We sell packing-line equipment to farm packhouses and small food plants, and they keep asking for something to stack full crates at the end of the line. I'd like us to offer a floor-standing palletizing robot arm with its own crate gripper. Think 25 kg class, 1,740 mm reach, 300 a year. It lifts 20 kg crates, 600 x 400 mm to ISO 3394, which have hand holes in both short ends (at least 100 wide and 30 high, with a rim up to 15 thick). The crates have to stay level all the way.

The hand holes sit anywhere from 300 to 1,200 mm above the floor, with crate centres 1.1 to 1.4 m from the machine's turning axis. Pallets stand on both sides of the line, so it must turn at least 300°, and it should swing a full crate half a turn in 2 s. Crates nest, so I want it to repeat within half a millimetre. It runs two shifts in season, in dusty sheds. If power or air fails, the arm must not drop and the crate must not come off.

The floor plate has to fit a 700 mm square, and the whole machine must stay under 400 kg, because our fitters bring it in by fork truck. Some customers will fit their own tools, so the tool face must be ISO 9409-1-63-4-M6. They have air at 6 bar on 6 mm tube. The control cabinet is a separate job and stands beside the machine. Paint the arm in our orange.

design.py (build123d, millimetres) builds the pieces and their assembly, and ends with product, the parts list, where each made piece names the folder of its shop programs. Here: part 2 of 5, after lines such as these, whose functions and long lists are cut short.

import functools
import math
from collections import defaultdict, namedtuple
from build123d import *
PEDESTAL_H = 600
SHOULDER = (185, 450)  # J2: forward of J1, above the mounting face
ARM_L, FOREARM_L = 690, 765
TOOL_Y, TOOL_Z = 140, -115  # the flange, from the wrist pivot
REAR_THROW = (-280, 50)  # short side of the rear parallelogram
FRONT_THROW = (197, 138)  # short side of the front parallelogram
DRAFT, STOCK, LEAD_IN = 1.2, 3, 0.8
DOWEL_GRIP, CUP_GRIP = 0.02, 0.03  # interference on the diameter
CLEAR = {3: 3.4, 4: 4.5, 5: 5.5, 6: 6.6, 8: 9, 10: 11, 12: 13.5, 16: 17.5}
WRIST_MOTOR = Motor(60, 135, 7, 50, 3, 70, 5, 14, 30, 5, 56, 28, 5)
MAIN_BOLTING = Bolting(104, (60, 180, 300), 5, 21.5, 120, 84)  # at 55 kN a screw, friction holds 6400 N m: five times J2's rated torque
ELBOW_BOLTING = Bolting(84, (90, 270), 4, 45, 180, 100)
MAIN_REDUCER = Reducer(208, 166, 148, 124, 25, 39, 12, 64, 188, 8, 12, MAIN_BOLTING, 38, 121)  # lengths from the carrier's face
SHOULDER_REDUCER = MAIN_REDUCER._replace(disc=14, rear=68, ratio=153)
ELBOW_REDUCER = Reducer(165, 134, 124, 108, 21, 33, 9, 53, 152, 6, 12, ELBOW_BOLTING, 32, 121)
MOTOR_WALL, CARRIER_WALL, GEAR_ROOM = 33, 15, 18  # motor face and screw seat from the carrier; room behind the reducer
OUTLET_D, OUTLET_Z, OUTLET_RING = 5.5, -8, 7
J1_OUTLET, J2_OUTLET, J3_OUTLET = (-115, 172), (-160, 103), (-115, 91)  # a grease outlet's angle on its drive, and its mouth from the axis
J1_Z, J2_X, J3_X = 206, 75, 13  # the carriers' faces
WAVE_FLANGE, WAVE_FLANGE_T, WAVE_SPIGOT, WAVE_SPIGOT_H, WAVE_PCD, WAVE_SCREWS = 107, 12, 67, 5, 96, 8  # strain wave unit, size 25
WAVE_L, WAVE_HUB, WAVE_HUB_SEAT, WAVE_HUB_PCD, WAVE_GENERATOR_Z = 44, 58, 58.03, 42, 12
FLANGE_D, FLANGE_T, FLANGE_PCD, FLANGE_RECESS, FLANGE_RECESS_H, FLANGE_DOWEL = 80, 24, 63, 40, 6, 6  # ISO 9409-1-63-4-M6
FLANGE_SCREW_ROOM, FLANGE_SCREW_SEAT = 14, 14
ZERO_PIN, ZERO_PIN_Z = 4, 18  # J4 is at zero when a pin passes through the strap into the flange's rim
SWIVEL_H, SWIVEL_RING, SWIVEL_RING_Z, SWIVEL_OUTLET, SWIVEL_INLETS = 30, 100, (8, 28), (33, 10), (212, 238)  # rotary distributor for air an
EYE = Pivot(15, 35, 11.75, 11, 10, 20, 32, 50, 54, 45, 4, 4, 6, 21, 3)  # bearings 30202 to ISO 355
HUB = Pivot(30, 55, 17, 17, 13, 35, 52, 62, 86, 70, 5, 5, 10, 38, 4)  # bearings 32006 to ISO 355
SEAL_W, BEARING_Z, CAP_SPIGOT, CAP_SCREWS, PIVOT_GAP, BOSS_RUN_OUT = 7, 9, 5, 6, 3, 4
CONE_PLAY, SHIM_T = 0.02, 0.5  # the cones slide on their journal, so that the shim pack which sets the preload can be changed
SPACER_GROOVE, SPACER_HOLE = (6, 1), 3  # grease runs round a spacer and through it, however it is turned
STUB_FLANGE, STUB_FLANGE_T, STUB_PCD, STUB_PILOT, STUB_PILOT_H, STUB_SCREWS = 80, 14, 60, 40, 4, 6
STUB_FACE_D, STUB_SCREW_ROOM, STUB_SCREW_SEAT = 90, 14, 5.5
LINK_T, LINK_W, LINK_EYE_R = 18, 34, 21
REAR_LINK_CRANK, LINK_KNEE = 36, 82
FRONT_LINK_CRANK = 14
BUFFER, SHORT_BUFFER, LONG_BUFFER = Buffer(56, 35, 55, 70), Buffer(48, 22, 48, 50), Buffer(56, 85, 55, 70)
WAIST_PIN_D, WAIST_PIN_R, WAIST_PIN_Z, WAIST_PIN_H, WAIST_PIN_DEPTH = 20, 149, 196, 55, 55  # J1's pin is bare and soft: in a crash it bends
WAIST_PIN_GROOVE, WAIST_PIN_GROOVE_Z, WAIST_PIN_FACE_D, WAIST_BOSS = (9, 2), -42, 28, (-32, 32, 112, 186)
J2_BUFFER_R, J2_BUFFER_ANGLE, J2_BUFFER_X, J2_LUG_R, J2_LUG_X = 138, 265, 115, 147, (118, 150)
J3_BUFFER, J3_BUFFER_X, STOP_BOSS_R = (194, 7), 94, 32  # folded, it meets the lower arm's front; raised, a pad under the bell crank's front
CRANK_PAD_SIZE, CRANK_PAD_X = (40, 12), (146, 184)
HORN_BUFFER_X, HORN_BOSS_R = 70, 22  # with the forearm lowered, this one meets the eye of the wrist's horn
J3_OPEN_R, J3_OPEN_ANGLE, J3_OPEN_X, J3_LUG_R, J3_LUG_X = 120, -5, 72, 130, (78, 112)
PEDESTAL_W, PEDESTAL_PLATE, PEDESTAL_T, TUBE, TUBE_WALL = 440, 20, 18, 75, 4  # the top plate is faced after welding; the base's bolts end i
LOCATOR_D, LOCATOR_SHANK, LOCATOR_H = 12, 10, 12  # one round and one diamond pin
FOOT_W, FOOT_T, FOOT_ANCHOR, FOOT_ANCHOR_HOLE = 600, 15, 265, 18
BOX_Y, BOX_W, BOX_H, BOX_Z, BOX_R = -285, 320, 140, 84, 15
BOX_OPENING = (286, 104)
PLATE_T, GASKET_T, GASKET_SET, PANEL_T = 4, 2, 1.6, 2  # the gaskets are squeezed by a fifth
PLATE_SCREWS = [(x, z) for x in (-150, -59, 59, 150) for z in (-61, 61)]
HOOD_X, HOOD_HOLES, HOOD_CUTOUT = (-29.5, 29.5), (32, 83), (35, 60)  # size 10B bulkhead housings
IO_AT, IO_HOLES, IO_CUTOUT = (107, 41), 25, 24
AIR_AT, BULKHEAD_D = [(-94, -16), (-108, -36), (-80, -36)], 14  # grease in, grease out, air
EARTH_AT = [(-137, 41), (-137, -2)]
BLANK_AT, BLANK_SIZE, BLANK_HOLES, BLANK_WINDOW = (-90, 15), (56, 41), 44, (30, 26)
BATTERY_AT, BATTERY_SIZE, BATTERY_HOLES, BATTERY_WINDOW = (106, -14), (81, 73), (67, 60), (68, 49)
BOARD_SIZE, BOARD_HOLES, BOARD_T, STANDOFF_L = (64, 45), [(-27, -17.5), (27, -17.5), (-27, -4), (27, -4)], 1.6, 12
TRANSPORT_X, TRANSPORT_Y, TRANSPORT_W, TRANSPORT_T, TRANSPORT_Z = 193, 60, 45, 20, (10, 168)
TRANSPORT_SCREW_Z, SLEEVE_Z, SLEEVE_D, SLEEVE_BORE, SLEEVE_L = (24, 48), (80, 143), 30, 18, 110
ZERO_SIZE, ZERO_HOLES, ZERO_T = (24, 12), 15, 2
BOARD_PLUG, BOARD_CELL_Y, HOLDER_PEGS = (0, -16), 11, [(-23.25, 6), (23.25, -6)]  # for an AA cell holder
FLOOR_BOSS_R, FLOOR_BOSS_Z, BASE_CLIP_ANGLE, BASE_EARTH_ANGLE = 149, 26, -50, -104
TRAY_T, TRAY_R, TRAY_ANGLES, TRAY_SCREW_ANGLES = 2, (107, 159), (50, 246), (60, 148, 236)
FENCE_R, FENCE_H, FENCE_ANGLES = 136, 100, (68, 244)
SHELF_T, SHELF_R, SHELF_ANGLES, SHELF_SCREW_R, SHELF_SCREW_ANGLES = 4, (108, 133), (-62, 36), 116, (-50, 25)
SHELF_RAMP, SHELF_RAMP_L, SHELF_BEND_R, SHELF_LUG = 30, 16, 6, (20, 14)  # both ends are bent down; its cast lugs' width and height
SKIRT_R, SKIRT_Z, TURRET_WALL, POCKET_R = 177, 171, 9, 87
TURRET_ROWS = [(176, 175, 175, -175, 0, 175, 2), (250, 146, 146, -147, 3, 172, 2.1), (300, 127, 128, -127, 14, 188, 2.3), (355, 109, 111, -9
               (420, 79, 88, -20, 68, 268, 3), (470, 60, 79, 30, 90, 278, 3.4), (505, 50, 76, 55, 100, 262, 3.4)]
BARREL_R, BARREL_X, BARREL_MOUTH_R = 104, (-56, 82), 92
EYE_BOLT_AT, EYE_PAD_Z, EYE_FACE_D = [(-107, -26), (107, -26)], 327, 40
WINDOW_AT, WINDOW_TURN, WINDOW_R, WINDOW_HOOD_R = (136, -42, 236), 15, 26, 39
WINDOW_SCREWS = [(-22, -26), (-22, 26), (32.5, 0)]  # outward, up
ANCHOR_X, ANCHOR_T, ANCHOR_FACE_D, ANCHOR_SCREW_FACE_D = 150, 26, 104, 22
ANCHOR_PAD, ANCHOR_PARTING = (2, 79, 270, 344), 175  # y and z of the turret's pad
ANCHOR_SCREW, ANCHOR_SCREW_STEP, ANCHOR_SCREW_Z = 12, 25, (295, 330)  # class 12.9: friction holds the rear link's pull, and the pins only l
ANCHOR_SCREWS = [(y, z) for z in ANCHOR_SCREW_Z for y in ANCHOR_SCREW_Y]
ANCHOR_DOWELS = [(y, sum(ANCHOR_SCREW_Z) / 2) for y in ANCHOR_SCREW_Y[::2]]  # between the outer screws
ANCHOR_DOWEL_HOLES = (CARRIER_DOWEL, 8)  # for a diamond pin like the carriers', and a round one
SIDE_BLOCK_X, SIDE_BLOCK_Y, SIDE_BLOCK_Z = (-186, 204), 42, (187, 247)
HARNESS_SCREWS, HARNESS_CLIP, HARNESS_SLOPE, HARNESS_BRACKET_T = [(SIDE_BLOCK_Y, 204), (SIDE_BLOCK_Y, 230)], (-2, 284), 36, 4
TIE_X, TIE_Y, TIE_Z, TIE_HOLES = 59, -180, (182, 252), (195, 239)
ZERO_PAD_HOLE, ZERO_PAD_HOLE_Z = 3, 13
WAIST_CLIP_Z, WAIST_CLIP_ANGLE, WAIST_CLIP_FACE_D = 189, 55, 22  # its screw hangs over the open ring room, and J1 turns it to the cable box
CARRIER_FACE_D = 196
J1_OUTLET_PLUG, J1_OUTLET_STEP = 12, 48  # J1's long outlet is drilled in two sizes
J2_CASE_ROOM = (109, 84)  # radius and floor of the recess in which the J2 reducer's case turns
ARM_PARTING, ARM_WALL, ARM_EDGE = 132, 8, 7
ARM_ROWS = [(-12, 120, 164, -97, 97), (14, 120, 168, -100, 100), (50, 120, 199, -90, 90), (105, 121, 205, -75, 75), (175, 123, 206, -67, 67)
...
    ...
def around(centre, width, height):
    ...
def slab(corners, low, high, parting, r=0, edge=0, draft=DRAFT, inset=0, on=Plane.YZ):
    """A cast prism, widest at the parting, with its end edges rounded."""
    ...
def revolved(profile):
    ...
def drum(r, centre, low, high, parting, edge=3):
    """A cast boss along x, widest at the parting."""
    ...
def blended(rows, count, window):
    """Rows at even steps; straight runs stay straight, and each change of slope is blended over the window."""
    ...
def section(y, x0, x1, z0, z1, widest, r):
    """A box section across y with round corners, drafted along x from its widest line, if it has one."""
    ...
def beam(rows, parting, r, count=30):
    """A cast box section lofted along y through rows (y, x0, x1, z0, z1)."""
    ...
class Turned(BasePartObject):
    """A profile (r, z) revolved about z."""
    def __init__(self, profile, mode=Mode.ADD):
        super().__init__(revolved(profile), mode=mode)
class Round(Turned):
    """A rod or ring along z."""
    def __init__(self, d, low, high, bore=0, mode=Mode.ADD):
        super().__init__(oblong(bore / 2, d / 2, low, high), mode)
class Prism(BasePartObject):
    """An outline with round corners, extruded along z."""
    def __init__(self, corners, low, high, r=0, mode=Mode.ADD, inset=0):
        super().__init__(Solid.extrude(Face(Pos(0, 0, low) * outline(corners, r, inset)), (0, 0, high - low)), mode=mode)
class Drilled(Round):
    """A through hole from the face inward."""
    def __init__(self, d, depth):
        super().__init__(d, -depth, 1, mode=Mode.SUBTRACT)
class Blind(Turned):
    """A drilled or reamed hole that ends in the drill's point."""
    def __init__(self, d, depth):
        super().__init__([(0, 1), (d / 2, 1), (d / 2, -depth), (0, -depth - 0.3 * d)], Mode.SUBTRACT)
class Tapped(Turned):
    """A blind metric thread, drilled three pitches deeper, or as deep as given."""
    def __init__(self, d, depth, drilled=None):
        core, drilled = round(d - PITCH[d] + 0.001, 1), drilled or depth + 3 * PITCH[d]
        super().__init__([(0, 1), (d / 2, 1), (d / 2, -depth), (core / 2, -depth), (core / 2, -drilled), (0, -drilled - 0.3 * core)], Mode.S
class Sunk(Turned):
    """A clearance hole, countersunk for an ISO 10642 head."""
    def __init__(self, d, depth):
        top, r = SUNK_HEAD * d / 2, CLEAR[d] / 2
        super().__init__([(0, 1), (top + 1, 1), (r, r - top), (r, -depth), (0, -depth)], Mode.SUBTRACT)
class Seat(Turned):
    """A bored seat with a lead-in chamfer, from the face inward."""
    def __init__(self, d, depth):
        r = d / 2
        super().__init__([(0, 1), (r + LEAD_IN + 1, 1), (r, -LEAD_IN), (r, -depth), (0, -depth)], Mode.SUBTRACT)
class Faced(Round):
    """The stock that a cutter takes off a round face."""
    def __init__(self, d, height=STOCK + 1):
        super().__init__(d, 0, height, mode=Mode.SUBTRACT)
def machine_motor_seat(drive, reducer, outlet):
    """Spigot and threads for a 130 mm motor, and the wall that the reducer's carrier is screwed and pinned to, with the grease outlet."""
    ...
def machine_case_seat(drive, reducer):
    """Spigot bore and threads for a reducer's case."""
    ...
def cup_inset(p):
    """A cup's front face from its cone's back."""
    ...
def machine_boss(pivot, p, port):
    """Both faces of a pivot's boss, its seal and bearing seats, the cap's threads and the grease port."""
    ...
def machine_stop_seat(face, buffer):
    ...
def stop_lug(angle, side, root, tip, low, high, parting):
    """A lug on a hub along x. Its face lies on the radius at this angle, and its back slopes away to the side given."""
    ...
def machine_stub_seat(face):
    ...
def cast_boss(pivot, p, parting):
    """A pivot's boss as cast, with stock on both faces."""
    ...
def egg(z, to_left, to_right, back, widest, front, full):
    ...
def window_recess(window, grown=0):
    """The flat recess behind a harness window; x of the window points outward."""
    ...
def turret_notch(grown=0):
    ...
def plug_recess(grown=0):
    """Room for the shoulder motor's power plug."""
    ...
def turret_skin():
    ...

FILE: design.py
@functools.cache
def turret_rooms():
    """The harness room with its two tunnels, the pocket of the J1 motor, and that of the J2 motor."""
    w, seat_z, seat_x, cored = TURRET_WALL, J1_Z + MOTOR_WALL + STOCK, J2_X - MOTOR_WALL - STOCK, MAIN_BOLTING.cored / 2
    recess_z = SHOULDER[1] - J2_CASE_ROOM[0]  # above it the right wall is thicker, for the J2 reducer's recess
    rows = [(z, a - w - 1, b - w - 1 - 16 * (z > recess_z), back + w + 1, widest, front - w - 1, full) for z, a, b, back, widest, front, full in TURRET_ROWS[:5]]
    with BuildPart() as harness:
        add(Solid.make_loft([egg(*row) for row in blended(rows, 9, 50)[:7]]))
        Round(2 * (SKIRT_R - w - 2), SKIRT_Z - STOCK - 1, SKIRT_Z + 9)
        with Locations(Pos(0, 0, J1_Z - STOCK)):
            Turned([(0, 0), (POCKET_R + w, 0, 6), (POCKET_R + w, 300), (0, 300)], Mode.SUBTRACT)
        add(slab(oblong(-230, 86, 258, 420), -200, 200, 0, 12, draft=0), mode=Mode.SUBTRACT)
        add(drum(BARREL_R, SHOULDER, -150, 150, 0), mode=Mode.SUBTRACT)
        add(drum(STOP_BOSS_R, J2_BUFFER, J2_BUFFER_X - BUFFER.depth - 16, 150, 70), mode=Mode.SUBTRACT)
        add([turret_notch(w), plug_recess(w), window_recess(LEFT_WINDOW, w + 4), window_recess(RIGHT_WINDOW, w + 4)], mode=Mode.SUBTRACT)
        Prism(oblong(*WAIST_BOSS), WAIST_PIN_Z - STOCK, WAIST_PIN_Z + WAIST_PIN_DEPTH + 17, 14, Mode.SUBTRACT)
        with Locations(carrier_of(J1_DRIVE, J1_OUTLET) * right(0, 0, OUTLET_Z)):
            Turned([(0, POCKET_R), (8, POCKET_R), (8, POCKET_R + 16), (13, POCKET_R + 32), (13, SKIRT_R), (0, SKIRT_R)], Mode.SUBTRACT)  # round the grease outlet
        with Locations(WAIST_CLIP):
            Round(WAIST_CLIP_FACE_D - 2, -10, STOCK, mode=Mode.SUBTRACT)
            Prism(oblong(-40, 12, -12, 12), -22, -2, 11, Mode.SUBTRACT)  # the clip's lug on the wall
        with Locations(LEFT_WINDOW, RIGHT_WINDOW):
            Turned([(0, 1), (WINDOW_R, 1), (WINDOW_R, -76, 18), (0, -76)])
    with BuildPart() as pocket:
        Turned([(0, seat_z - 15), (cored, seat_z - 15, 4), (cored + 1, seat_z), (POCKET_R, seat_z), (POCKET_R, 570), (0, 570)])
        add(turret_notch())
        with Locations(rear(-18, 112, 424)):
            Round(38, 0, 47)
        with Locations(rear(-58, 130, 339)):
            Round(22, 0, 90)
    barrel = right(0, *SHOULDER) * revolved([(0, seat_x + 15), (cored, seat_x + 15, 4), (cored + 1, seat_x), (POCKET_R + 1, seat_x), (BARREL_MOUTH_R, -130), (0, -130)])
    return harness.part, pocket.part, barrel, plug_recess()


def make_turret():
    with BuildPart() as turret:
        add(turret_skin())
        add(turret_rooms(), mode=Mode.SUBTRACT)
        with Locations(down(0, 0, SKIRT_Z)):
            Faced(2 * SKIRT_R + 10)
        with Locations(J1_DRIVE):
            Faced(CARRIER_FACE_D)
        with Locations(WAIST_CLIP):
            Faced(WAIST_CLIP_FACE_D)
        with Locations(J2_DRIVE):
            Faced(MAIN_REDUCER.body + 6, 20)
        machine_motor_seat(J1_DRIVE, MAIN_REDUCER, J1_OUTLET)
        with Locations(outlet_port(J1_DRIVE, J1_OUTLET)):
            Tapped(J1_OUTLET_PLUG, 18, J1_OUTLET_STEP)
        machine_motor_seat(J2_DRIVE, SHOULDER_REDUCER, J2_OUTLET)
        with Locations(*[(x, y, EYE_PAD_Z) for x, y in EYE_BOLT_AT]):
            Faced(EYE_FACE_D)
            Tapped(16, 31)
        with Locations(right(ANCHOR_X, sum(ANCHOR_PAD[:2]) / 2, sum(ANCHOR_PAD[2:]) / 2)):
            Faced(ANCHOR_FACE_D, 12)
        with Locations(*[right(ANCHOR_X, *at) for at in ANCHOR_SCREWS]):
            Tapped(ANCHOR_SCREW, 22)
        with Locations(*[right(ANCHOR_X, *at) for at in ANCHOR_DOWELS]):
            Blind(8 - DOWEL_GRIP, 12)
        with Locations(J1_STOP):
            Faced(WAIST_PIN_FACE_D)
            Blind(WAIST_PIN_D, WAIST_PIN_DEPTH + 1)
        with Locations(WAIST_PIN_SCREW):
            Drilled(8, WAIST_BOSS[3] - WAIST_PIN_R)
        machine_stop_seat(J2_STOP, BUFFER)
        with Locations(right(SIDE_BLOCK_X[1], SIDE_BLOCK_Y, sum(SIDE_BLOCK_Z) / 2)):
            Faced(76)
        with Locations(*[right(SIDE_BLOCK_X[1], *at) for at in HARNESS_SCREWS], *[rear(TIE_X, TIE_Y, z) for z in TIE_HOLES], WAIST_CLIP):
            Tapped(6, 12)
        with Locations(*SIDE_PLUGS):
            Tapped(8, 14)
        with Locations(*[LEFT_WINDOW * Pos(*at) for at in WINDOW_SCREWS]):
            Tapped(5, 9)
        with Locations((TIE_X, TIE_Y + 22, TIE_Z[1])):
            Tapped(4, 7)
        with Locations(*zero_holes(TURRET_ZERO_FACE), *zero_holes(BARREL_ZERO_FACE)):
            Tapped(3, 8)
        with Locations(TURRET_ZERO_FACE * Pos(0, ZERO_PAD_HOLE_Z)):
            Tapped(ZERO_PAD_HOLE, 6)
    return turret.part


@functools.cache
def anchor_casting():
    (y, z), parting = ANCHOR, ANCHOR_PARTING
    with BuildPart() as anchor:
        add(slab([(-16, 281, 5), (82, 281, 5), (80, 342, 30), (y + 20, z + 14, 8), (y - 18, z - 8, 8), (-28, 408, 170)], ANCHOR_X - STOCK, ANCHOR_X + ANCHOR_T + STOCK, parting, edge=2))  # its front flank clears the arm's stop lug
        add(cast_boss(ANCHOR_PIVOT, EYE, parting))
        add(slab([(y - 14, z - 12), (y + 16, z + 10), (y + 62, z - 46), (y + 40, z - 72)], parting, parting + 20, parting, 8, draft=14))
        for pocket in ([(y + 24, z - 22), (y + 37, z - 14), (-5, 422), (-30, 418)], [(-24, 406), (2, 410), (53, 354), (-12, 356)]):
            add(slab(pocket, ANCHOR_X - STOCK - 1, ANCHOR_X + 16, ANCHOR_X - STOCK, 4, draft=4), mode=Mode.SUBTRACT)
        with Locations(ANCHOR_PORT):
            Turned([(0, -10), (8.5, -10), (7, 0, 1.5), (0, 0)])
    return anchor.part


def make_anchor():
    with BuildPart() as anchor:
        add(anchor_casting())
        with Locations(left(ANCHOR_X, 0, 400)):
            Faced(400)
        machine_boss(ANCHOR_PIVOT, EYE, ANCHOR_PORT)
        with Locations(*[right(ANCHOR_X + ANCHOR_T, *at) for at in ANCHOR_SCREWS]):
            Faced(ANCHOR_SCREW_FACE_D)
            Drilled(CLEAR[ANCHOR_SCREW], ANCHOR_T)
        for at, d in zip(ANCHOR_DOWELS, ANCHOR_DOWEL_HOLES):
            with Locations(left(ANCHOR_X, *at)):
                Blind(d, 12)
    return anchor.part


# ================================================================ lower arm
ARM_INLET_FACE = down(*ARM_INLET, -66)


@functools.cache
def arm_skin():
    low_seat, high_seat = J2_X + MAIN_REDUCER.seat - STOCK, J3_X + ELBOW_REDUCER.seat - STOCK
    with BuildPart() as skin:
        add(beam(ARM_ROWS, ARM_PARTING, ARM_EDGE, 36))
        add(drum(ARM_HUB_R, (0, 0), low_seat, ARM_HUB_X, ARM_PARTING))
        add(drum(ARM_HEAD_R, (ARM_L, 0), ARM_HEAD_X[0], ARM_HEAD_X[1] + STOCK, ARM_PARTING, 4))
        add(drum(ELBOW_REDUCER.flange / 2 + 1, (ARM_L, 0), high_seat, ARM_HEAD_X[0] + 5, ARM_HEAD_X[0], 1))
        add(drum(CONDUIT_PAD_D / 2, (CONDUIT_Y, 0), CONDUIT_X - STOCK, ARM_PARTING - 2, ARM_PARTING))
        add(slab(around((ARM_COVER_Y, 0), ARM_COVER_SIZE[0] + 6, ARM_COVER_SIZE[1] + 6), 198, ARM_COVER_X + STOCK, 198, 14))
        add(slab(around((ARM_ZERO_Y - 4, 0), 26, 32), low_seat, 128, 128, 4))
        with Locations((167, 189, 0)):
            Prism(around((0, 0), 48, 38), 60, 70, 3)  # the pad for the type plate
        for angle, side in J2_LUGS:
            add(stop_lug(angle, side, ARM_HUB_R - 3, J2_LUG_R, *J2_LUG_X, ARM_PARTING))
        add(Pos(0, ARM_L) * stop_lug(J3_LUG, 1, ARM_HEAD_R - 3, J3_LUG_R, ARM_HEAD_X[0] + 1, J3_LUG_X[1], J3_LUG_X[1]))
        toe = [(ELBOW_R + 6, 1, 3), (J3_LUG_R - 1, 1, 3), (J3_LUG_R - 4, 16, 8), (ELBOW_R + 4, 30, 5)]  # it reaches over the elbow's barrel
        add(Pos(0, ARM_L) * Rot(J3_LUG, 0, 0) * slab(toe, J3_LUG_X[0], ARM_HEAD_X[0] + 3, ARM_HEAD_X[0] + 3))
        with Locations(HEAD_ZERO_FACE):
            Prism(oblong(-16, 16, HEAD_ZERO[0] - ARM_PARTING - 3, 7), -26, 0, 3)
    return skin.part


@functools.cache
def arm_rooms():
    """The hollow with its openings, the two grease chambers, and the pockets in the left face."""
    w, m, e = ARM_WALL, SHOULDER_REDUCER, ELBOW_REDUCER
    rows = [(112, 150, 195, -64, 64), (175, 150, 196, -59, 59), (226, 150, 196, -58, 58), (262, 131, 196, -58, 58), (370, 131, 196, -58, 58), (412, 122, 193, -58, 58), (470, 113, 168, -58, 58)]
    behind_pockets = [(452, 135, 166, -56, 56), (474, 135, 166, -56, 56), (570, 135, 153, -61, 61), (596, 135, 148, -62, 62)]
    between_pockets = [(456, 120, 144, -38, 38), (490, 112, 144, -38, 39), (585, 108, 144, -17, 12)]
    with BuildPart() as hollow:
        add(Solid.make_loft([section(*row, None, w) for row in rows], ruled=True))
        for run in (behind_pockets, between_pockets):
            add(Solid.make_loft([section(*row, None, 5) for row in run], ruled=True))
        for y in ARM_WINDOWS:
            add(slab(around((y, 0), 92, 60), 185, ARM_COVER_X + STOCK + 1, ARM_COVER_X, 20))
        add(drum(CONDUIT_BORE / 2, (CONDUIT_Y, 0), CONDUIT_X - STOCK - 1, 140, CONDUIT_X, 0))
        with Locations(ARM_INLET_FACE):
            Round(GROMMET_HOLE, -14, 3)
            Round(GROMMET_HOLE + 9, -18, -w)
    low = right() * revolved([(0, 100), (m.body / 2 - 3, 100), (m.body / 2 - 4, J2_X + m.rear + GEAR_ROOM, 5), (0, J2_X + m.rear + GEAR_ROOM)])
    high = right(0, ARM_L) * revolved([(0, 40), (e.body / 2 - 3, 40), (e.body / 2 - 4, 75), (e.body / 2 - 5, ARM_HEAD_X[1] - 25, 8), (0, ARM_HEAD_X[1] - 25)])
    pockets = [slab(corners, floor - 34, floor, floor - 17, 3, draft=2) for corners, floor in ARM_POCKETS]
    return hollow.part, low, high, *pockets


def make_lower_arm():
    with BuildPart() as arm:
        add(arm_skin())
        add(arm_rooms(), mode=Mode.SUBTRACT)
        with Locations(J2_CASE * down(0, 0, MAIN_REDUCER.seat)):
            Faced(2 * ARM_ZERO_Y + 30)
        with Locations(J3_CASE * down(0, 0, ELBOW_REDUCER.seat)):
            Faced(ELBOW_REDUCER.flange + 10)
        machine_case_seat(J2_CASE, SHOULDER_REDUCER)
        machine_case_seat(J3_CASE, ELBOW_REDUCER)
        machine_stub_seat(right(ARM_HEAD_X[1], ARM_L))
        with Locations(left(CONDUIT_X, CONDUIT_Y)):
            Faced(CONDUIT_PAD_D + 6)
        with Locations(*grid_of(left(CONDUIT_X, CONDUIT_Y), CONDUIT_HOLES, CONDUIT_HOLES)):
            Tapped(5, 12)
        with Locations(right(ARM_COVER_X, ARM_COVER_Y)):
            Faced(300)
        with Locations(*[right(ARM_COVER_X, ARM_COVER_Y + y, z) for y, z in ARM_COVER_SCREWS]):
            Drilled(5, 14)
        with Locations(*ARM_PLUGS):
            Drilled(8, 36)
        with Locations(*zero_holes(ARM_ZERO_FACE), *zero_holes(HEAD_ZERO_FACE)):
            Tapped(3, 8)
    return arm.part


# ================================================================ forearm
TOWER = [(-166, 42, 0), (-70, -57, 10), (50, -50, 10), (135, 16, 10), (135, 139, 10), (-29, 144, 60), (-112, 154, 0)]


def side_face(rows, y):
    """x of a beam's left face."""
    a, b = next((a, b) for a, b in zip(rows, rows[1:]) if y <= b[0])
    return a[1] + (b[1] - a[1]) * (y - a[0]) / (b[0] - a[0])


def stop_bosses():
    """Round the two pins of J3, with the web that ties them to the elbow's barrel, and round the horn's pin."""
    (y0, z0), (y1, z1), r, low = J3_OPEN, J3_BUFFER, STOP_BOSS_R, J3_OPEN_X - SHORT_BUFFER.depth - 14
    web = [(y0 - 44, z0 - r, 0), (y0 + 6, z0 - r, r), (y1 + 12, z1 - r + 4, 0), (y1, z1 + 20, 0), (y0 - 36, z1 + 12, 0)]
    return [drum(r, J3_BUFFER, low - 2, J3_BUFFER_X + STOCK, FOREARM_PARTING), slab(web, low, TOWER_X[1] + 0.5, FOREARM_PARTING),
            drum(HORN_BOSS_R, HORN_BUFFER, side_face(FOREARM_ROWS, HORN_BUFFER[0]) + 4, HORN_BUFFER_X + STOCK, FOREARM_PARTING)]

@functools.cache
def forearm_skin():
    p = FOREARM_PARTING
    with BuildPart() as skin:
        add(slab(TOWER, *TOWER_X, p, edge=5))
        with Locations(COVER_FACE):
            Prism(around((0, 0), 200, 300), STOCK, 60, mode=Mode.SUBTRACT)
        add(beam(FOREARM_ROWS, p, 8, 32))
        add(drum(ELBOW_R - 2, (0, 0), ELBOW_X[0], 50, p))
        add(drum(ELBOW_R, (0, 0), 42, ELBOW_X[1], p, 1.5))
        add(cast_boss(TIP_PIVOT, HUB, p))
        add(slab(around((VALVE_BOX_Y, 132), 160, 2 * (VALVE_BOX_Z + STOCK - 132)), *VALVE_PAD_X, p, 3))
        add(stop_bosses())
        add(drum(11, FOREARM_CLIP[1:], FOREARM_CLIP[0], FOREARM_CLIP[0] + 6, p, 1))
        with Locations(ELBOW_ZERO_FACE):
            Prism(oblong(-16, 16, -7, ELBOW_ZERO[0] - p), ELBOW_R - 3 - ELBOW_ZERO[1], 0, 3)
    return skin.part


@functools.cache
def forearm_rooms():
    """The hollow from the cover to the tip, the reducer's room, the motor's recess and the tip's bore."""
    w, seat_x, cored = FOREARM_WALL, J3_X - MOTOR_WALL - STOCK, ELBOW_BOLTING.cored / 2
    walls = [section(y, x0 + w, x1 - w, z0 + w, z1 - w - 1, None, 5) for y, x0, x1, z0, z1 in blended(FOREARM_ROWS, 32, 36)[:29:2]]
    with BuildPart() as hollow:
        add(slab(TOWER, TOWER_X[0] + w, TOWER_X[1] - w, FOREARM_PARTING, inset=w + 1))
        with Locations(COVER_FACE):
            Prism(around((0, 0), 200, 300), -14, 60, mode=Mode.SUBTRACT)
            Prism(around((0, 0), *COVER_OPENING), -20, STOCK + 1, 16)
        add(Solid.make_loft(walls, ruled=True))
        add(drum(ELBOW_R - 1, (0, 0), -40, 90, FOREARM_PARTING), mode=Mode.SUBTRACT)
        add(stop_bosses(), mode=Mode.SUBTRACT)
        for y, z in (TOWER_INLET, FOREARM_OUTLET):
            add(drum(GROMMET_HOLE / 2, (y, z), -28, 5, -16, 0))
    reducer = right() * revolved([(0, J3_X + STOCK), (ELBOW_BORE_R - 1, J3_X + STOCK, 3), (ELBOW_BORE_R, ELBOW_X[1] + 1), (0, ELBOW_X[1] + 1)])
    motor = right() * revolved([(0, seat_x + 15), (cored, seat_x + 15, 4), (cored + 1, seat_x), (POCKET_R - 1.5, seat_x), (POCKET_R - 1, -32), (0, -32)])
    return hollow.part, reducer, motor, TIP_PIVOT * revolved(oblong(0, TIP_CORED_D / 2, -STOCK - 1, HUB.length + STOCK + 1))


def make_forearm():
    with BuildPart() as forearm:
        add(forearm_skin())
        add(forearm_rooms(), mode=Mode.SUBTRACT)
        machine_motor_seat(J3_DRIVE, ELBOW_REDUCER, J3_OUTLET)
        with Locations(J3_DRIVE):
            Faced(ELBOW_REDUCER.body + 12)
        machine_boss(TIP_PIVOT, HUB, TIP_PORT)
        with Locations(COVER_FACE, VALVE_BOX_FLOOR):
            Faced(270)
        with Locations(*grid_of(COVER_FACE, *COVER_HOLES)):
            Tapped(5, 10)
        with Locations(*[(x, y, VALVE_BOX_Z) for x, y in VALVE_BOX_SCREWS]):
            Tapped(6, 11)
        with Locations((*VALVE_BOX_INLET, VALVE_BOX_Z)):
            Drilled(VALVE_BOX_INLET_D, 26)
        machine_stop_seat(J3_STOP, LONG_BUFFER)
        machine_stop_seat(HORN_STOP, BUFFER)
        machine_stop_seat(J3_OPEN_STOP, SHORT_BUFFER)
        with Locations(*zero_holes(ELBOW_ZERO_FACE)):
            Tapped(3, 8)
        with Locations(*[left(TOWER_X[0], *at) for at in ELBOW_BRACKET_SCREWS], left(*FOREARM_CLIP)):
            Drilled(6, FOREARM_WALL + 4)
    return forearm.part


# ================================================================ bell crank, links and wrist
def crank_arm(throw, rows, pockets):
    """An arm from the hub to an eye through rows (along, x0, x1, z0, z1, widest), less pockets given in the same way."""
    arm = Solid.make_loft([section(*row, 3) for row in rows], ruled=True)
    for pocket in pockets:
        lean = math.copysign(3, pocket[0][-1] - rows[0][-1])  # the draft of the pocket's ends
        walls = [section(*row, 5).rotate(Axis(((row[1] + row[2]) / 2, row[0], 0), (0, 0, 1)), end * lean) for row, end in zip(pocket, (-1, 0, 1))]
        arm = arm.cut(Solid.make_loft(walls, ruled=True))
    return Rot(math.degrees(math.atan2(throw[1], throw[0])), 0, 0) * arm


CRANK_REAR_ROWS = [(0, 158, 211, -70, 36, 178), (70, 168, 210, -57, 30, 190), (240, 226, 260, -26, 21, 245), (284, 230, 268, -24, 20, 245)]
CRANK_REAR_POCKETS = [[(46, 140, 181, -54, 25, 150), (72, 140, 185, -49, 22, 150), (252, 200, 239, -17, 13, 210)],
                      [(46, 196, 240, -54, 25, 230), (72, 197, 240, -49, 22, 230), (252, 250, 290, -17, 13, 280)]]
CRANK_FRONT_ROWS = [(0, 160, 208, -38, 40, 178), (36, 157, 205, -36, 60, 178), (95, 148, 194, -32, 46, 178), (240, 135, 183, -24, 24, 178)]
CRANK_FRONT_POCKETS = [[(50, 120, 177, -26, 48, 128), (97, 120, 173, -24, 38, 128), (170, 120, 170, -19, 26, 128)]]


@functools.cache
def crank_casting():
    with BuildPart() as crank:
        add(cast_boss(CRANK_PIVOT, HUB, CRANK_PARTING))
        add(cast_boss(CRANK_REAR_PIVOT, EYE, CRANK_REAR_ROWS[-1][-1]))
        add(cast_boss(CRANK_FRONT_PIVOT, EYE, CRANK_PARTING))
        add(crank_arm(REAR_THROW, CRANK_REAR_ROWS, CRANK_REAR_POCKETS))
        add(crank_arm(FRONT_THROW, CRANK_FRONT_ROWS, CRANK_FRONT_POCKETS))
        pad = around((RAISED_BUFFER.X, RAISED_BUFFER.Y + (LONG_BUFFER.d + CRANK_PAD_SIZE[1]) / 2), *CRANK_PAD_SIZE)
        add(Rot(FRONT_ARM_ANGLE, 0, 0) * slab(pad, *CRANK_PAD_X, CRANK_PARTING, 3))  # the forearm's buffer meets it
        with Locations(CRANK_REAR_PORT):
            Turned([(0, -10), (8.5, -10), (7, 0, 1.5), (0, 0)])
    return crank.part


def make_bell_crank():
    with BuildPart() as crank:
        add(crank_casting())
        machine_boss(CRANK_PIVOT, HUB, CRANK_PORT)
        machine_boss(CRANK_REAR_PIVOT, EYE, CRANK_REAR_PORT)
        machine_boss(CRANK_FRONT_PIVOT, EYE, CRANK_FRONT_PORT)
    return crank.part


@functools.cache
def link_casting(length, crank):
    """A link between eyes at y = 0 and length, from x = 0, bowed toward +z by crank."""
    h, knee, middle = LINK_W / 2, LINK_KNEE, LINK_T / 2
    side = [(0, -h + 2, 3), (knee + 6, crank - h, 30), (length - knee - 6, crank - h, 30), (length, -h + 2, 3), (length, h + 1, 3), (length - knee + 6, crank + h, 30), (knee - 6, crank + h, 30), (0, h + 1, 3)]
    with BuildPart() as link:
        add(slab(side, 0.5, LINK_T - 0.5, middle, edge=2))
        for y in (0, length):
            add(drum(LINK_EYE_R, (y, 0), -STOCK, LINK_T + STOCK, middle, 2))
    return link.part


def machined_link(length, crank):
    with BuildPart() as link:
        add(link_casting(length, crank))
        for y in (0, length):
            with Locations(left(0, y), right(LINK_T, y)):
                Faced(2 * LINK_EYE_R + 4)
                Seat(EYE.bore, LINK_T / 2 + 1)
    return link.part


def make_rear_link():
    return machined_link(ARM_L, REAR_LINK_CRANK)


def make_front_link():
    return machined_link(FOREARM_L, FRONT_LINK_CRANK)


HORN_ROWS = [(-38, 36, 60, 118, 162, 50), (12, 48, 78, 114, 170, 64), (50, 58, 84, 132, 188, 70), (138, 66, 92, 175, 219, 76)]  # z, x0, x1, y0, y1, widest


@functools.cache
def wrist_skin():
    with BuildPart() as skin:
        with Locations((0, TOOL_Y)):
            Turned([(0, WAVE_Z - 2 * STOCK), (CUP_R, WAVE_Z - 2 * STOCK), (CUP_R, CUP_TOP - 2, 3), (0, CUP_TOP)])
        with Locations(rear(0, TOOL_Y, WAVE_Z - STOCK)):
            Prism([(0, 0), polar(70, DRAFT), (70, -10), (-70, -10), polar(70, 180 - DRAFT)], -70, 70, mode=Mode.SUBTRACT)  # the draft of the reducer's face
        add(drum(HUB.boss / 2, (0, 0), WRIST_EAR_BACK, WRIST_EAR_X + STOCK, 0, 5))
        add(slab([(0, -38), (TOOL_Y - 25, WAVE_Z + 6), (TOOL_Y - 25, CUP_TOP - 4), (0, 38)], *WRIST_WEB_X, 0, 6, 3))
        fillet(skin.edges(Select.NEW), WRIST_BLEND)
        add(slab(around((TOOL_Y, STRAP_Z[1]), 32, 20), STRAP_X, -CUP_BORE_R, -CUP_BORE_R, 3))
        add(Rot(-90, 0, 0) * Solid.make_loft([section(-z, *row, 5) for z, *row in HORN_ROWS], ruled=True))
        fillet(skin.edges(Select.NEW), WRIST_BLEND)
        add(cast_boss(HORN_PIVOT, EYE, HORN_ROWS[-1][-1]))
        fillet(skin.edges(Select.NEW), WRIST_BLEND)
    return skin.part


def wrist_room():
    floor = WAVE_Z + CUP_FLOOR + STOCK
    return Pos(0, TOOL_Y) * revolved([(0, floor), (CUP_BORE_R - 1, floor, 3), (CUP_BORE_R, CUP_TOP + 1), (CUP_BORE_R, CUP_TOP + 30), (0, CUP_TOP + 34)])


def make_wrist_housing():
    m, motor_face = WRIST_MOTOR, J4_DRIVE * down(0, 0, -CUP_FLOOR)
    with BuildPart() as wrist:
        add(wrist_skin())
        add(wrist_room(), mode=Mode.SUBTRACT)
        with Locations(J4_DRIVE):
            Faced(2 * CUP_R + 10)
            Seat(WAVE_SPIGOT, WAVE_SPIGOT_H + 1)
        with Locations(motor_face):
            Faced(CUP_FACE_D)
            Seat(m.spigot, CUP_FLOOR)
        with Locations(*circle_of(motor_face, m.pcd, 4, 45)):
            Tapped(m.screw, 10.5)
        with Locations(*circle_of(J4_DRIVE, WAVE_PCD, WAVE_SCREWS, 22.5)):
            Tapped(5, 12)
        machine_stub_seat(right(WRIST_EAR_X))
        machine_boss(HORN_PIVOT, EYE, HORN_PORT)
        with Locations(*STRAP_SCREWS):
            Tapped(5, 10)
        with Locations(*WRIST_CLIPS):
            Tapped(6, 12)
    return wrist.part


# ================================================================ turned pieces
def rod_profile(steps, c=0.5):
    """The outside (r, z) of steps (d, from, to), with every outer edge chamfered."""
    points = []
    for k, (d, z0, z1) in enumerate(steps):
        before, after = (steps[n][0] / 2 if 0 <= n < len(steps) else 0 for n in (k - 1, k + 1))
        points += [(max(d / 2 - c, before), z0), (d / 2, z0 + c)] if before < d / 2 else [(d / 2, z0)]
        points += [(d / 2, z1 - c), (max(d / 2 - c, after), z1)] if after < d / 2 else [(d / 2, z1)]
    return list(dict.fromkeys(points))


class Stepped(Turned):
    """A turned body from steps (d, from, to), with a chamfered bore if it has one."""

    def __init__(self, steps, bore=0, c=0.5):
        side, r = rod_profile(steps, c), bore / 2
        z0, z1 = side[0][1], side[-1][1]
        super().__init__(side + ([(r + c, z1), (r, z1 - c), (r, z0 + c), (r + c, z0)] if bore else [(0, z1), (0, z0)]))


def journal_end(p):
    return p.length - CAP_SPIGOT - SHIM_T


def spacer_length(p):
    return p.length - CAP_SPIGOT - BEARING_Z - 2 * p.width


# Pins, shafts and what sits on them are drawn from the open face of their boss
PIN_TAIL = -PIVOT_GAP - LINK_T + 0.5
PIN_STEPS = [(EYE.bore - 0.03, PIN_TAIL, -PIVOT_GAP), (EYE.collar, -PIVOT_GAP, BEARING_Z), (EYE.bore - CONE_PLAY, BEARING_Z, journal_end(EYE))]
STUB_Z = -PIVOT_GAP - STUB_FLANGE_T
STUB_STEPS = [(STUB_PILOT - 0.03, STUB_Z - STUB_PILOT_H, STUB_Z), (STUB_FLANGE, STUB_Z, -PIVOT_GAP), (HUB.collar, -PIVOT_GAP, BEARING_Z), (HUB.bore - CONE_PLAY, BEARING_Z, journal_end(HUB))]
TOOL_FLANGE_STEPS = [(FLANGE_D, 0, FLANGE_T + 3)]
FLANGE_SCREWS = circle_of(down(0, 0, FLANGE_SCREW_SEAT), WAVE_HUB_PCD, 4, 22.5)
CARRIER_Z = -BEAM_T - GUIDE_H - CARRIER_T
ROCKER_Z = CARRIER_Z + CARRIER_T + PIN_L  # its underside
POST_Z = ROCKER_Z + (ROCKER_T + PIN_L) / 2
PILOT_STEPS = [(16, POST_Z + BEAM_T, 0), (FLANGE_RECESS + 0.06, 0, BEAM_T), (FLANGE_RECESS - 0.04, BEAM_T, PILOT_H)]
WAIST_PIN_STEPS = [(WAIST_PIN_D - 0.05, -WAIST_PIN_DEPTH, WAIST_PIN_H)]
SLEEVE_STEPS = [(SLEEVE_D, 0, SLEEVE_L)]


def cap_steps(p):
    return [(p.outside - 0.08, -CAP_SPIGOT - cup_inset(p), 0), (p.boss, 0, p.cap_t), (p.washer + 8, p.cap_t, cap_room(p)[-1][1] + 2.5)]


def cap_room(p):
    """The bore (r, z): it clears the cone, so that the spigot bears on the cup only, and then the pin's washer and screw."""
    relief, r = 1 - CAP_SPIGOT, p.washer / 2 + 1.5
    return [(p.seal / 2, -CAP_SPIGOT - cup_inset(p)), (p.seal / 2, relief), (r, relief), (r, p.washer_t + p.end_screw + 1.5 - CAP_SPIGOT)]


def make_link_pin():
    with BuildPart() as pin:
        Stepped(PIN_STEPS)
        with Locations(down(0, 0, PIN_TAIL), Pos(0, 0, journal_end(EYE))):
            Tapped(EYE.end_screw, 15)
    return pin.part


def make_stub_shaft():
    with BuildPart() as shaft:
        Stepped(STUB_STEPS)
        with Locations((0, 0, journal_end(HUB))):
            Tapped(HUB.end_screw, 24)
        with Locations(*circle_of(Pos(0, 0, STUB_Z + STUB_SCREW_SEAT), STUB_PCD, STUB_SCREWS)):
            Faced(STUB_SCREW_ROOM, STUB_FLANGE_T)
            Drilled(CLEAR[8], STUB_SCREW_SEAT)
    return shaft.part


def bearing_cap(p):
    room = cap_room(p)
    with BuildPart() as cap:
        Stepped(cap_steps(p))
        Turned([(0, room[0][1]), *room, (0, room[-1][1])], Mode.SUBTRACT)
        with Locations(*circle_of(Pos(0, 0, p.cap_t), p.pcd, CAP_SCREWS, 30)):
            Drilled(CLEAR[p.cap_screw], p.cap_t)
    return cap.part


def make_eye_cap():
    return bearing_cap(EYE)


def make_hub_cap():
    return bearing_cap(HUB)


def spacer_sizes(p):
    return [(p.outside - 0.15, 0, spacer_length(p))], p.outside - 6


def washer_sizes(p):
    return [(p.washer, 0, p.washer_t)], CLEAR[p.end_screw]


def ring(steps, bore):
    with BuildPart() as part:
        Stepped(steps, bore)
    return part.part


class Groove(Round):
    """A ring groove (width, depth) in a diameter, about z = 0."""

    def __init__(self, d, size):
        super().__init__(d + 2, -size[0] / 2, size[0] / 2, d - 2 * size[1], Mode.SUBTRACT)


def bearing_spacer(p):
    steps, bore = spacer_sizes(p)
    with BuildPart() as spacer:
        Stepped(steps, bore)
        with Locations((0, 0, spacer_length(p) / 2)):
            Groove(steps[0][0], SPACER_GROOVE)
            with PolarLocations(0, 4):
                with Locations(right(p.outside / 2)):
                    Drilled(SPACER_HOLE, 5)
    return spacer.part


def make_eye_spacer():
    return bearing_spacer(EYE)


def make_hub_spacer():
    return bearing_spacer(HUB)


def make_waist_stop_pin():
    """z = 0 is the face that it stands on; a set screw in the groove keeps it in."""
    with BuildPart() as pin:
        Stepped(WAIST_PIN_STEPS)
        with Locations((0, 0, WAIST_PIN_GROOVE_Z)):
            Groove(WAIST_PIN_STEPS[0][0], WAIST_PIN_GROOVE)
    return pin.part


def make_eye_washer():
    return ring(*washer_sizes(EYE))


def make_hub_washer():
    return ring(*washer_sizes(HUB))


def make_transport_sleeve():
    return ring(SLEEVE_STEPS, SLEEVE_BORE)


def make_gripper_pilot():
    """It centres the beam, and its post carries the rocker."""
    with BuildPart() as pilot:
        Stepped(PILOT_STEPS)
        with Locations(down(0, 0, PILOT_STEPS[0][1])):
            Tapped(5, PIN_THREAD + 2)
    return pilot.part


def make_tool_flange():
    """ISO 9409-1-63-4-M6 on z = 0; its recess on top takes the reducer's hub, and it uses four of the hub's eight threads."""
    with BuildPart() as flange:
        Stepped(TOOL_FLANGE_STEPS)
        with Locations(down()):
            Seat(FLANGE_RECESS, FLANGE_RECESS_H)
        with Locations((0, 0, FLANGE_T + 3)):
            Seat(WAVE_HUB_SEAT, 3)
        with Locations(*FLANGE_SCREWS):
            Faced(FLANGE_SCREW_ROOM, FLANGE_SCREW_SEAT)
            Drilled(CLEAR[8], FLANGE_T - FLANGE_SCREW_SEAT)
        with Locations(*circle_of(down(), FLANGE_PCD, 4, 45)):
            Tapped(6, 12)
        with Locations(down(FLANGE_PCD / 2)):
            Blind(FLANGE_DOWEL, 9)
        with Locations(left(-FLANGE_D / 2, 0, ZERO_PIN_Z)):
            Blind(ZERO_PIN, 8)
    return flange.part


# ================================================================ pedestal
LEG_L, PEDESTAL_RAIL_L = PEDESTAL_H - PEDESTAL_T - FOOT_T, PEDESTAL_W - 2 * TUBE
TUBE_R = 6
TIE_ROD_HOLE, TIE_ROD_HOLES = 14, grid_of(Pos(0, 0, PEDESTAL_T), 200, 200)  # on the mill, rods through the open middle hold the weldment down


def square_tube(length):
    with BuildPart() as tube:
        with BuildSketch():
            RectangleRounded(TUBE, TUBE, TUBE_R)
            RectangleRounded(TUBE - 2 * TUBE_WALL, TUBE - 2 * TUBE_WALL, TUBE_R - TUBE_WALL, mode=Mode.SUBTRACT)
        extrude(amount=length)
    return tube.part


def make_pedestal_leg():
    return square_tube(LEG_L)


def make_pedestal_rail():
    return square_tube(PEDESTAL_RAIL_L)


def make_pedestal_top():
    with BuildPart() as top:
        with BuildSketch():
            RectangleRounded(PEDESTAL_W, PEDESTAL_W, TUBE_R)
            Circle(90, mode=Mode.SUBTRACT)
        extrude(amount=PEDESTAL_T)
        with Locations(*[(x, y, PEDESTAL_T) for x, y in BASE_BOLTS]):
            Drilled(16, PEDESTAL_T)
        with Locations(*TIE_ROD_HOLES):
            Drilled(TIE_ROD_HOLE, PEDESTAL_T)
        with Locations(*[(x, y, PEDESTAL_T) for x, y in BASE_DOWELS]):
            Blind(LOCATOR_SHANK, LOCATOR_H + 1)
    return top.part


def make_pedestal_foot():
    with BuildPart() as foot:
        with BuildSketch():
            RectangleRounded(FOOT_W, FOOT_W, 20)
            RectangleRounded(PEDESTAL_RAIL_L - 20, PEDESTAL_RAIL_L - 20, 30, mode=Mode.SUBTRACT)
            with Locations(*[(i * FOOT_ANCHOR, j * FOOT_ANCHOR) for i in (-1, 0, 1) for j in (-1, 0, 1) if i or j]):
                Circle(FOOT_ANCHOR_HOLE / 2, mode=Mode.SUBTRACT)  # for M16 floor anchors
        extrude(amount=FOOT_T)
    return foot.part


# ================================================================ plates, covers and brackets
def plate(corners, t, r, holes=(), windows=()):
    """A flat piece on z = 0 with holes (x, y, d) and windows (corners, r)."""
    with BuildPart() as part:
        Prism(corners, 0, t, r)
        for x, y, d in holes:
            with Locations((x, y, t)):
                Drilled(d, t)
        for window, radius in windows:
            Prism(window, 0, t, radius, Mode.SUBTRACT)
    return part.part


def four(across, along, d, centre=(0, 0)):
    return [(centre[0] + i * across / 2, centre[1] + j * along / 2, d) for i in (-1, 1) for j in (-1, 1)]


def make_connector_plate():
    holes = [(x, z, CLEAR[5]) for x, z in PLATE_SCREWS + EARTH_AT] + [(*IO_AT, IO_CUTOUT)] + four(IO_HOLES, IO_HOLES, 3, IO_AT) + [(*at, BULKHEAD_D + 0.5) for at in AIR_AT]
    holes += [hole for x in HOOD_X for hole in four(*HOOD_HOLES, 4, (x, 0))] + four(*BATTERY_HOLES, 4, BATTERY_AT)
    holes += [(BLANK_AT[0] + side * BLANK_HOLES / 2, BLANK_AT[1], 4) for side in (-1, 1)]
    windows = [(around((x, 0), *HOOD_CUTOUT), 2) for x in HOOD_X] + [(around(BATTERY_AT, *BATTERY_WINDOW), 2), (around(BLANK_AT, *BLANK_WINDOW), 3)]
    return plate(around((0, 0), BOX_W, BOX_H), PLATE_T, BOX_R, holes, windows)


def make_plate_gasket():
    return plate(around((0, 0), BOX_W - 2, BOX_H - 1), GASKET_T, BOX_R, [(x, z, CLEAR[5]) for x, z in PLATE_SCREWS], [(around((0, 0), *BOX_OPENING), 8)])


BLANK_SCREWS = [(side * BLANK_HOLES / 2, 0, CLEAR[4]) for side in (-1, 1)]


def make_blanking_panel():
    return plate(around((0, 0), *BLANK_SIZE), PANEL_T, 3, BLANK_SCREWS)


def make_blanking_gasket():
    return plate(around((0, 0), *BLANK_SIZE), GASKET_T, 3, BLANK_SCREWS, [(around((0, 0), *BLANK_WINDOW), 3)])


STANDOFF_D = 4.2


def make_battery_panel():
    return plate(around((0, 0), *BATTERY_SIZE), PANEL_T, 3, four(*BATTERY_HOLES, CLEAR[4]) + [(x, -y, STANDOFF_D) for x, y in BOARD_HOLES])


def make_battery_gasket():
    return plate(around((0, 0), *BATTERY_SIZE), GASKET_T, 3, four(*BATTERY_HOLES, CLEAR[4]), [(around((0, 0), *BATTERY_WINDOW), 2)])


def make_battery_board():
    return plate(around((0, 0), *BOARD_SIZE), BOARD_T, 0, [(x, y, 3.2) for x, y in BOARD_HOLES] + [(x, BOARD_CELL_Y + y, 2.64) for x, y in HOLDER_PEGS])


def make_transport_bracket():
    holes = [(0, z, CLEAR[10]) for z in TRANSPORT_SCREW_Z] + [(0, z, 16) for z in SLEEVE_Z]
    return plate(oblong(-TRANSPORT_W / 2, TRANSPORT_W / 2, *TRANSPORT_Z), TRANSPORT_T, 2, holes)


ZERO_TICK = (0.3, 0.3)  # width, depth


def make_zero_plate():
    with BuildPart() as zero:
        add(plate(around((0, 0), *ZERO_SIZE), ZERO_T, 1, [(side * ZERO_HOLES / 2, 0, CLEAR[3]) for side in (-1, 1)]))
        Prism(around((0, 0), ZERO_TICK[0], ZERO_SIZE[1] - 2), ZERO_T - ZERO_TICK[1], ZERO_T, mode=Mode.SUBTRACT)
    return zero.part


def make_window_cover():
    return plate([(-28, -33, 4), (39, -33, 32), (39, 33, 32), (-28, 33, 4)], PANEL_T, 0, [(x, y, CLEAR[5]) for x, y in WINDOW_SCREWS])


def make_elbow_cover():
    w, h, c = COVER_SIZE[0] / 2, COVER_SIZE[1] / 2, 9
    corners = [(-w + c, -h), (w - c / 2, -h), (w, -h + c / 2), (w, h - c), (w - c, h), (-w + c / 2, h), (-w, h - c / 2), (-w, -h + c)]
    return plate(corners, PANEL_T, 2, four(*COVER_HOLES, CLEAR[5]))


def make_arm_cover():
    return plate(around((0, 0), ARM_COVER_SIZE[1], ARM_COVER_SIZE[0]), PANEL_T, 12, [(z, y, CLEAR[5]) for y, z in ARM_COVER_SCREWS])


def make_distributor_strap():
    """x across, y as the wrist's z."""
    low, high = STRAP_Z
    corners = [(-9, low - 9), (9, low - 9), (15, high - 20), (15, high + 8), (-15, high + 8), (-15, high - 20)]
    return plate(corners, STRAP_T, 4, [(0, low, CLEAR[5]), (0, TOOL_Z + ZERO_PIN_Z, ZERO_PIN + 0.2), *[(y, high, CLEAR[5]) for y in STRAP_SCREW_Y]])


def make_harness_bracket():
    """In the turret's y and z."""
    clip = [a + b for a, b in zip(HARNESS_CLIP, polar(HARNESS_P_CLIP.reach, HARNESS_SLOPE + 90))]
    corners = [(58, 192), (58, 250), (-14, 334), (-42, 314), (-40, 270), (-84, 222), (-62, 200), (0, 192)]
    return plate(corners, HARNESS_BRACKET_T, 5, [(*at, CLEAR[6]) for at in HARNESS_SCREWS] + [(*clip, CLEAR[6]), (-58, 226, 8), (-30, 244, 8), (34, 258, 5)])


ELBOW_LEG = [(24, -88), (70, -46), (136, -46), (136, -112)]  # from the tower's left face, and along the forearm
ELBOW_FOOT_L, ELBOW_BEND_R = 46, 10


def make_elbow_bracket():
    """The leg lies on z = 0 and reaches along x from the tower's left face; the foot is bent toward +z."""
    t, r, high, low = ELBOW_BRACKET_T, ELBOW_BEND_R, ELBOW_LEG[0][1], ELBOW_LEG[-1][1]
    with BuildPart() as bracket:
        Prism([(r + t, low, 0), (r + t, high, 0), *ELBOW_LEG], 0, t, 5)
        with Locations(rear(0, high)):
            Prism([(r + t + 1, 0, 0), (0, 0, r + t), (0, ELBOW_FOOT_L, 0), (t, ELBOW_FOOT_L, 0), (t, t, r), (r + t + 1, t, 0)], 0, high - low)
        with Locations((TOWER_X[0] - ELBOW_CLIP[0], ELBOW_CLIP[1], t)):
            Drilled(CLEAR[6], t)
        with Locations(*[right(t, y, ELBOW_BRACKET_Z - z) for y, z in ELBOW_BRACKET_SCREWS]):
            Drilled(CLEAR[6], t)
    return bracket.part


TRAY_GAP, LID_PLAY, LID_SCREW_DROP = 0.3, 0.5, 8.5


def tray(width, length, height, t):
    """A sheet with four sides folded up at a radius of one thickness; the corners stay open, as each side ends TRAY_GAP short of the next one's bend."""
    with BuildPart() as part:
        for turn, across, along in ((0, width, length), (90, length, width)):
            a, b = across / 2, along / 2 - 2 * t - TRAY_GAP
            with Locations(Rot(0, 0, turn) * rear()):
                Prism([(-a, height, 0), (-a, 0, 2 * t), (a, 0, 2 * t), (a, height, 0), (a - t, height, 0), (a - t, t, t), (t - a, t, t), (t - a, height, 0)], -b, b)
    return part.part

def box_floor_holes():
    """From the middle of the box: x, y, d."""
    holes = [(x - VALVE_BOX_X, y - VALVE_BOX_Y, CLEAR[6]) for x, y in VALVE_BOX_SCREWS] + [(VALVE_BOX_INLET[0] - VALVE_BOX_X, VALVE_BOX_INLET[1] - VALVE_BOX_Y, 28), (*BOX_OUTLET, BOX_OUTLET_D)]
    return holes + [(at[0] + side * 20, at[1], CLEAR[4]) for at in (VALVE_AT, TERMINAL_AT) for side in (-1, 1)]


LID_SIZE = tuple(v + 2 * (VALVE_BOX_T + LID_PLAY) for v in VALVE_BOX_SIZE[:2])
LID_TOP = VALVE_BOX_SIZE[2] + VALVE_BOX_T + 1.5
LID_SCREW_PILOT = 3.2


def lid_screws(width, z):
    return [face(side * width / 2, y, z) for face, side in ((left, -1), (right, 1)) for y in LID_SCREW_Y]


def make_valve_box():
    with BuildPart() as box:
        add(tray(*VALVE_BOX_SIZE, VALVE_BOX_T))
        for x, y, d in box_floor_holes():
            with Locations((x, y, VALVE_BOX_T)):
                Drilled(d, VALVE_BOX_T)
        with Locations(*lid_screws(VALVE_BOX_SIZE[0], LID_TOP - LID_SCREW_DROP)):
            Drilled(LID_SCREW_PILOT, VALVE_BOX_T + 1)
    return box.part


def make_valve_box_lid():
    with BuildPart() as lid:
        add(tray(*LID_SIZE, LID_H, VALVE_BOX_T))
        with Locations(*lid_screws(LID_SIZE[0], LID_SCREW_DROP)):
            Drilled(CLEAR[4], VALVE_BOX_T + 1)
    return lid.part


# ================================================================ guides of the loop round J1
def ring_sector(radii, angles, height):
    with BuildPart() as part:
        with BuildSketch(Plane.XZ.rotated((0, 0, angles[0]))):
            Polygon(*oblong(*radii, 0, height), align=None)
        revolve(axis=Axis.Z, revolution_arc=angles[1] - angles[0])
    return part.part


def make_loop_tray():
    with BuildPart() as floor:
        add(ring_sector(TRAY_R, TRAY_ANGLES, TRAY_T))
        fillet(floor.edges().filter_by(Axis.Z), 6)
        with Locations(*lifted(TRAY_SCREWS, TRAY_T - FLOOR_BOSS_Z)):
            Drilled(CLEAR[6], TRAY_T)
    return floor.part


def make_loop_fence():
    return ring_sector((FENCE_R, FENCE_R + TRAY_T), FENCE_ANGLES, FENCE_H)


# The middle of each end of the shelf's flat part; x points off it.
SHELF_ENDS = [Rot(0, 0, angle) * Pos(sum(SHELF_R) / 2, 0) * Rot(0, 0, side * 90) for angle, side in zip(SHELF_ANGLES, (-1, 1))]
SHELF_W = SHELF_R[1] - SHELF_R[0]


def make_loop_shelf():
    t, r = SHELF_T, SHELF_BEND_R
    with BuildPart() as shelf:
        add(ring_sector(SHELF_R, SHELF_ANGLES, t))
        for end in SHELF_ENDS:
            hinge = Axis((0, 0, -r), (0, 1, 0)).located(end)
            with BuildSketch(Plane(end * Plane.YZ.location)) as edge:
                Rectangle(SHELF_W, t, align=(Align.CENTER, Align.MIN))
            revolve(axis=hinge, revolution_arc=SHELF_RAMP)
            extrude(edge.sketch.rotate(hinge, SHELF_RAMP), SHELF_RAMP_L)
        with Locations(*lifted(SHELF_SCREWS, t - SHELF_Z)):
            Sunk(4, t)
    return shelf.part


# ================================================================ gripper (z = 0 on top of the beam)
CHEEK_SCREWS = [Pos(i * x, j * CHEEK_Y) for i in (-1, 1) for j in (-1, 1) for x in CHEEK_SCREW_X + CHEEK_TIP_SCREW_X]
RAIL_HOLES = [RAIL_X + k * RAIL_PITCH for k in (-1, 0, 1)]
FINGER_Z = CARRIER_Z + FINGER_SEAT[1]  # its root
HOOK_SCREW_Y = (-55, 0, 55)
LUG_H = CARRIER_Z - CYLINDER_Z + 11
LIP_X = -FINGER_T / 2 - PAD_T - LIP_GAP - HOOK_T  # from the middle of the finger
ROCKER_PIN = polar(ROCKER_R, ROCKER_SHUT)
FINGER_LINK_L = math.dist(ROCKER_PIN, FINGER_PIN)


def make_gripper_beam():
    with BuildPart() as part:
        Prism(around((0, 0), *BEAM_SIZE), -BEAM_T, 0, 4)
        for side in (-1, 1):
            for x, length, width, corner in BEAM_WINDOWS:
                Prism(around((side * x, 0), length, width), -BEAM_T, 0, corner, Mode.SUBTRACT)
            Prism(around((side * SWIVEL_OUTLET[0], 0), 12, 2 * SWIVEL_OUTLET[1] + 12), -BEAM_T, 0, 5, Mode.SUBTRACT)  # under the distributor's outlets
            with Locations(*[(side * x, y) for x in RAIL_HOLES for y in (-RAIL_Y, RAIL_Y)]):
                Drilled(3, BEAM_T)
            with Locations(*[(side * (CYLINDER_X + MOUNT_T / 2), y) for y in MOUNT_SCREW_Y]):
                Sunk(6, BEAM_T)
            with Locations(Vector(FINGER_PIN) * side):
                Drilled(PIN_ACCESS_D, BEAM_T)
        with Locations(*CHEEK_SCREWS):
            Sunk(5, BEAM_T)
        Drilled(FLANGE_RECESS, BEAM_T)
        with Locations(*circle_of(Pos(), FLANGE_PCD, 4, 45)):
            Drilled(CLEAR[6], BEAM_T)
        with Locations((0, FLANGE_PCD / 2)):
            Drilled(FLANGE_DOWEL - DOWEL_GRIP, BEAM_T)
    return part.part


def make_gripper_cheek():
    """y = 0 lies against the beam."""
    half = CHEEK_L / 2
    corners = [(-half, 0, 0), (-half, -9, 0), (0, -CHEEK_H - 1, 400), (half, -9, 0), (half, 0, 0)]
    holes = [(side * x, -drop, d) for x, drop, d in CHEEK_HOLES for side in ((-1, 1) if x else (1,))]
    with BuildPart() as cheek:
        add(plate(corners, CHEEK_T, 0, holes))
        for side in (-1, 1):
            with Locations(*[Pos(side * x, 0, CHEEK_T / 2) * Rot(-90, 0, 0) for x in CHEEK_SCREW_X]):
                Tapped(5, 10)
            with Locations(*[Pos(side * x, 0, CHEEK_T / 2) * Rot(-90, 0, 0) for x in CHEEK_TIP_SCREW_X]):
                Drilled(5, CHEEK_H)
    return cheek.part


def mount_plate(stock=0):
    """y = 0 is the milled edge that lies against the beam."""
    drop = -BEAM_T - CYLINDER_Z
    with BuildPart() as mount:
        add(plate([(-MOUNT_W / 2, stock, 0), (-MOUNT_W / 2, -drop - 20, 18), (MOUNT_W / 2, -drop - 20, 18), (MOUNT_W / 2, stock, 0)], MOUNT_T, 0, [(0, -drop, 22.5)]))
        Prism(around((0, 0), MOUNT_NOTCH[0], 2 * MOUNT_NOTCH[1]), 0, MOUNT_T, 3, Mode.SUBTRACT)
    return mount.part


def make_cylinder_mount():
    with BuildPart() as mount:
        add(mount_plate())
        with Locations(*[Pos(y, 0, MOUNT_T / 2) * Rot(-90, 0, 0) for y in MOUNT_SCREW_Y]):
            Tapped(6, 13)
    return mount.part


def make_finger_carrier():
    """In the gripper's own x, y and z."""
    top = CARRIER_Z + CARRIER_T
    with BuildPart() as carrier:
        Prism(oblong(*CARRIER_X, -BEAM_SIZE[1] / 2, BEAM_SIZE[1] / 2), CARRIER_Z, top, 3)
        Prism(oblong(*LUG_X, -LUG_W / 2, LUG_W / 2), CARRIER_Z - LUG_H, CARRIER_Z, 2)
        Prism(around((FINGER_X, 0), FINGER_SEAT[0], BEAM_SIZE[1]), CARRIER_Z, FINGER_Z, mode=Mode.SUBTRACT)
        with Locations(*[hole for y in (-RAIL_Y, RAIL_Y) for hole in grid_of(Pos(CARRIAGE_X, y, top), *CARRIAGE_HOLES)]):
            Drilled(CLEAR[3], CARRIER_T)
        with Locations(*[(FINGER_X, y, top) for y in FINGER_SCREW_Y]):
            Drilled(CLEAR[6], CARRIER_T)
        with Locations(left(LUG_X[0], 0, CYLINDER_Z)):
            Drilled(10, LUG_X[1] - LUG_X[0])
        with Locations((*FINGER_PIN, top)):
            Tapped(5, PIN_THREAD + 1)
    return carrier.part
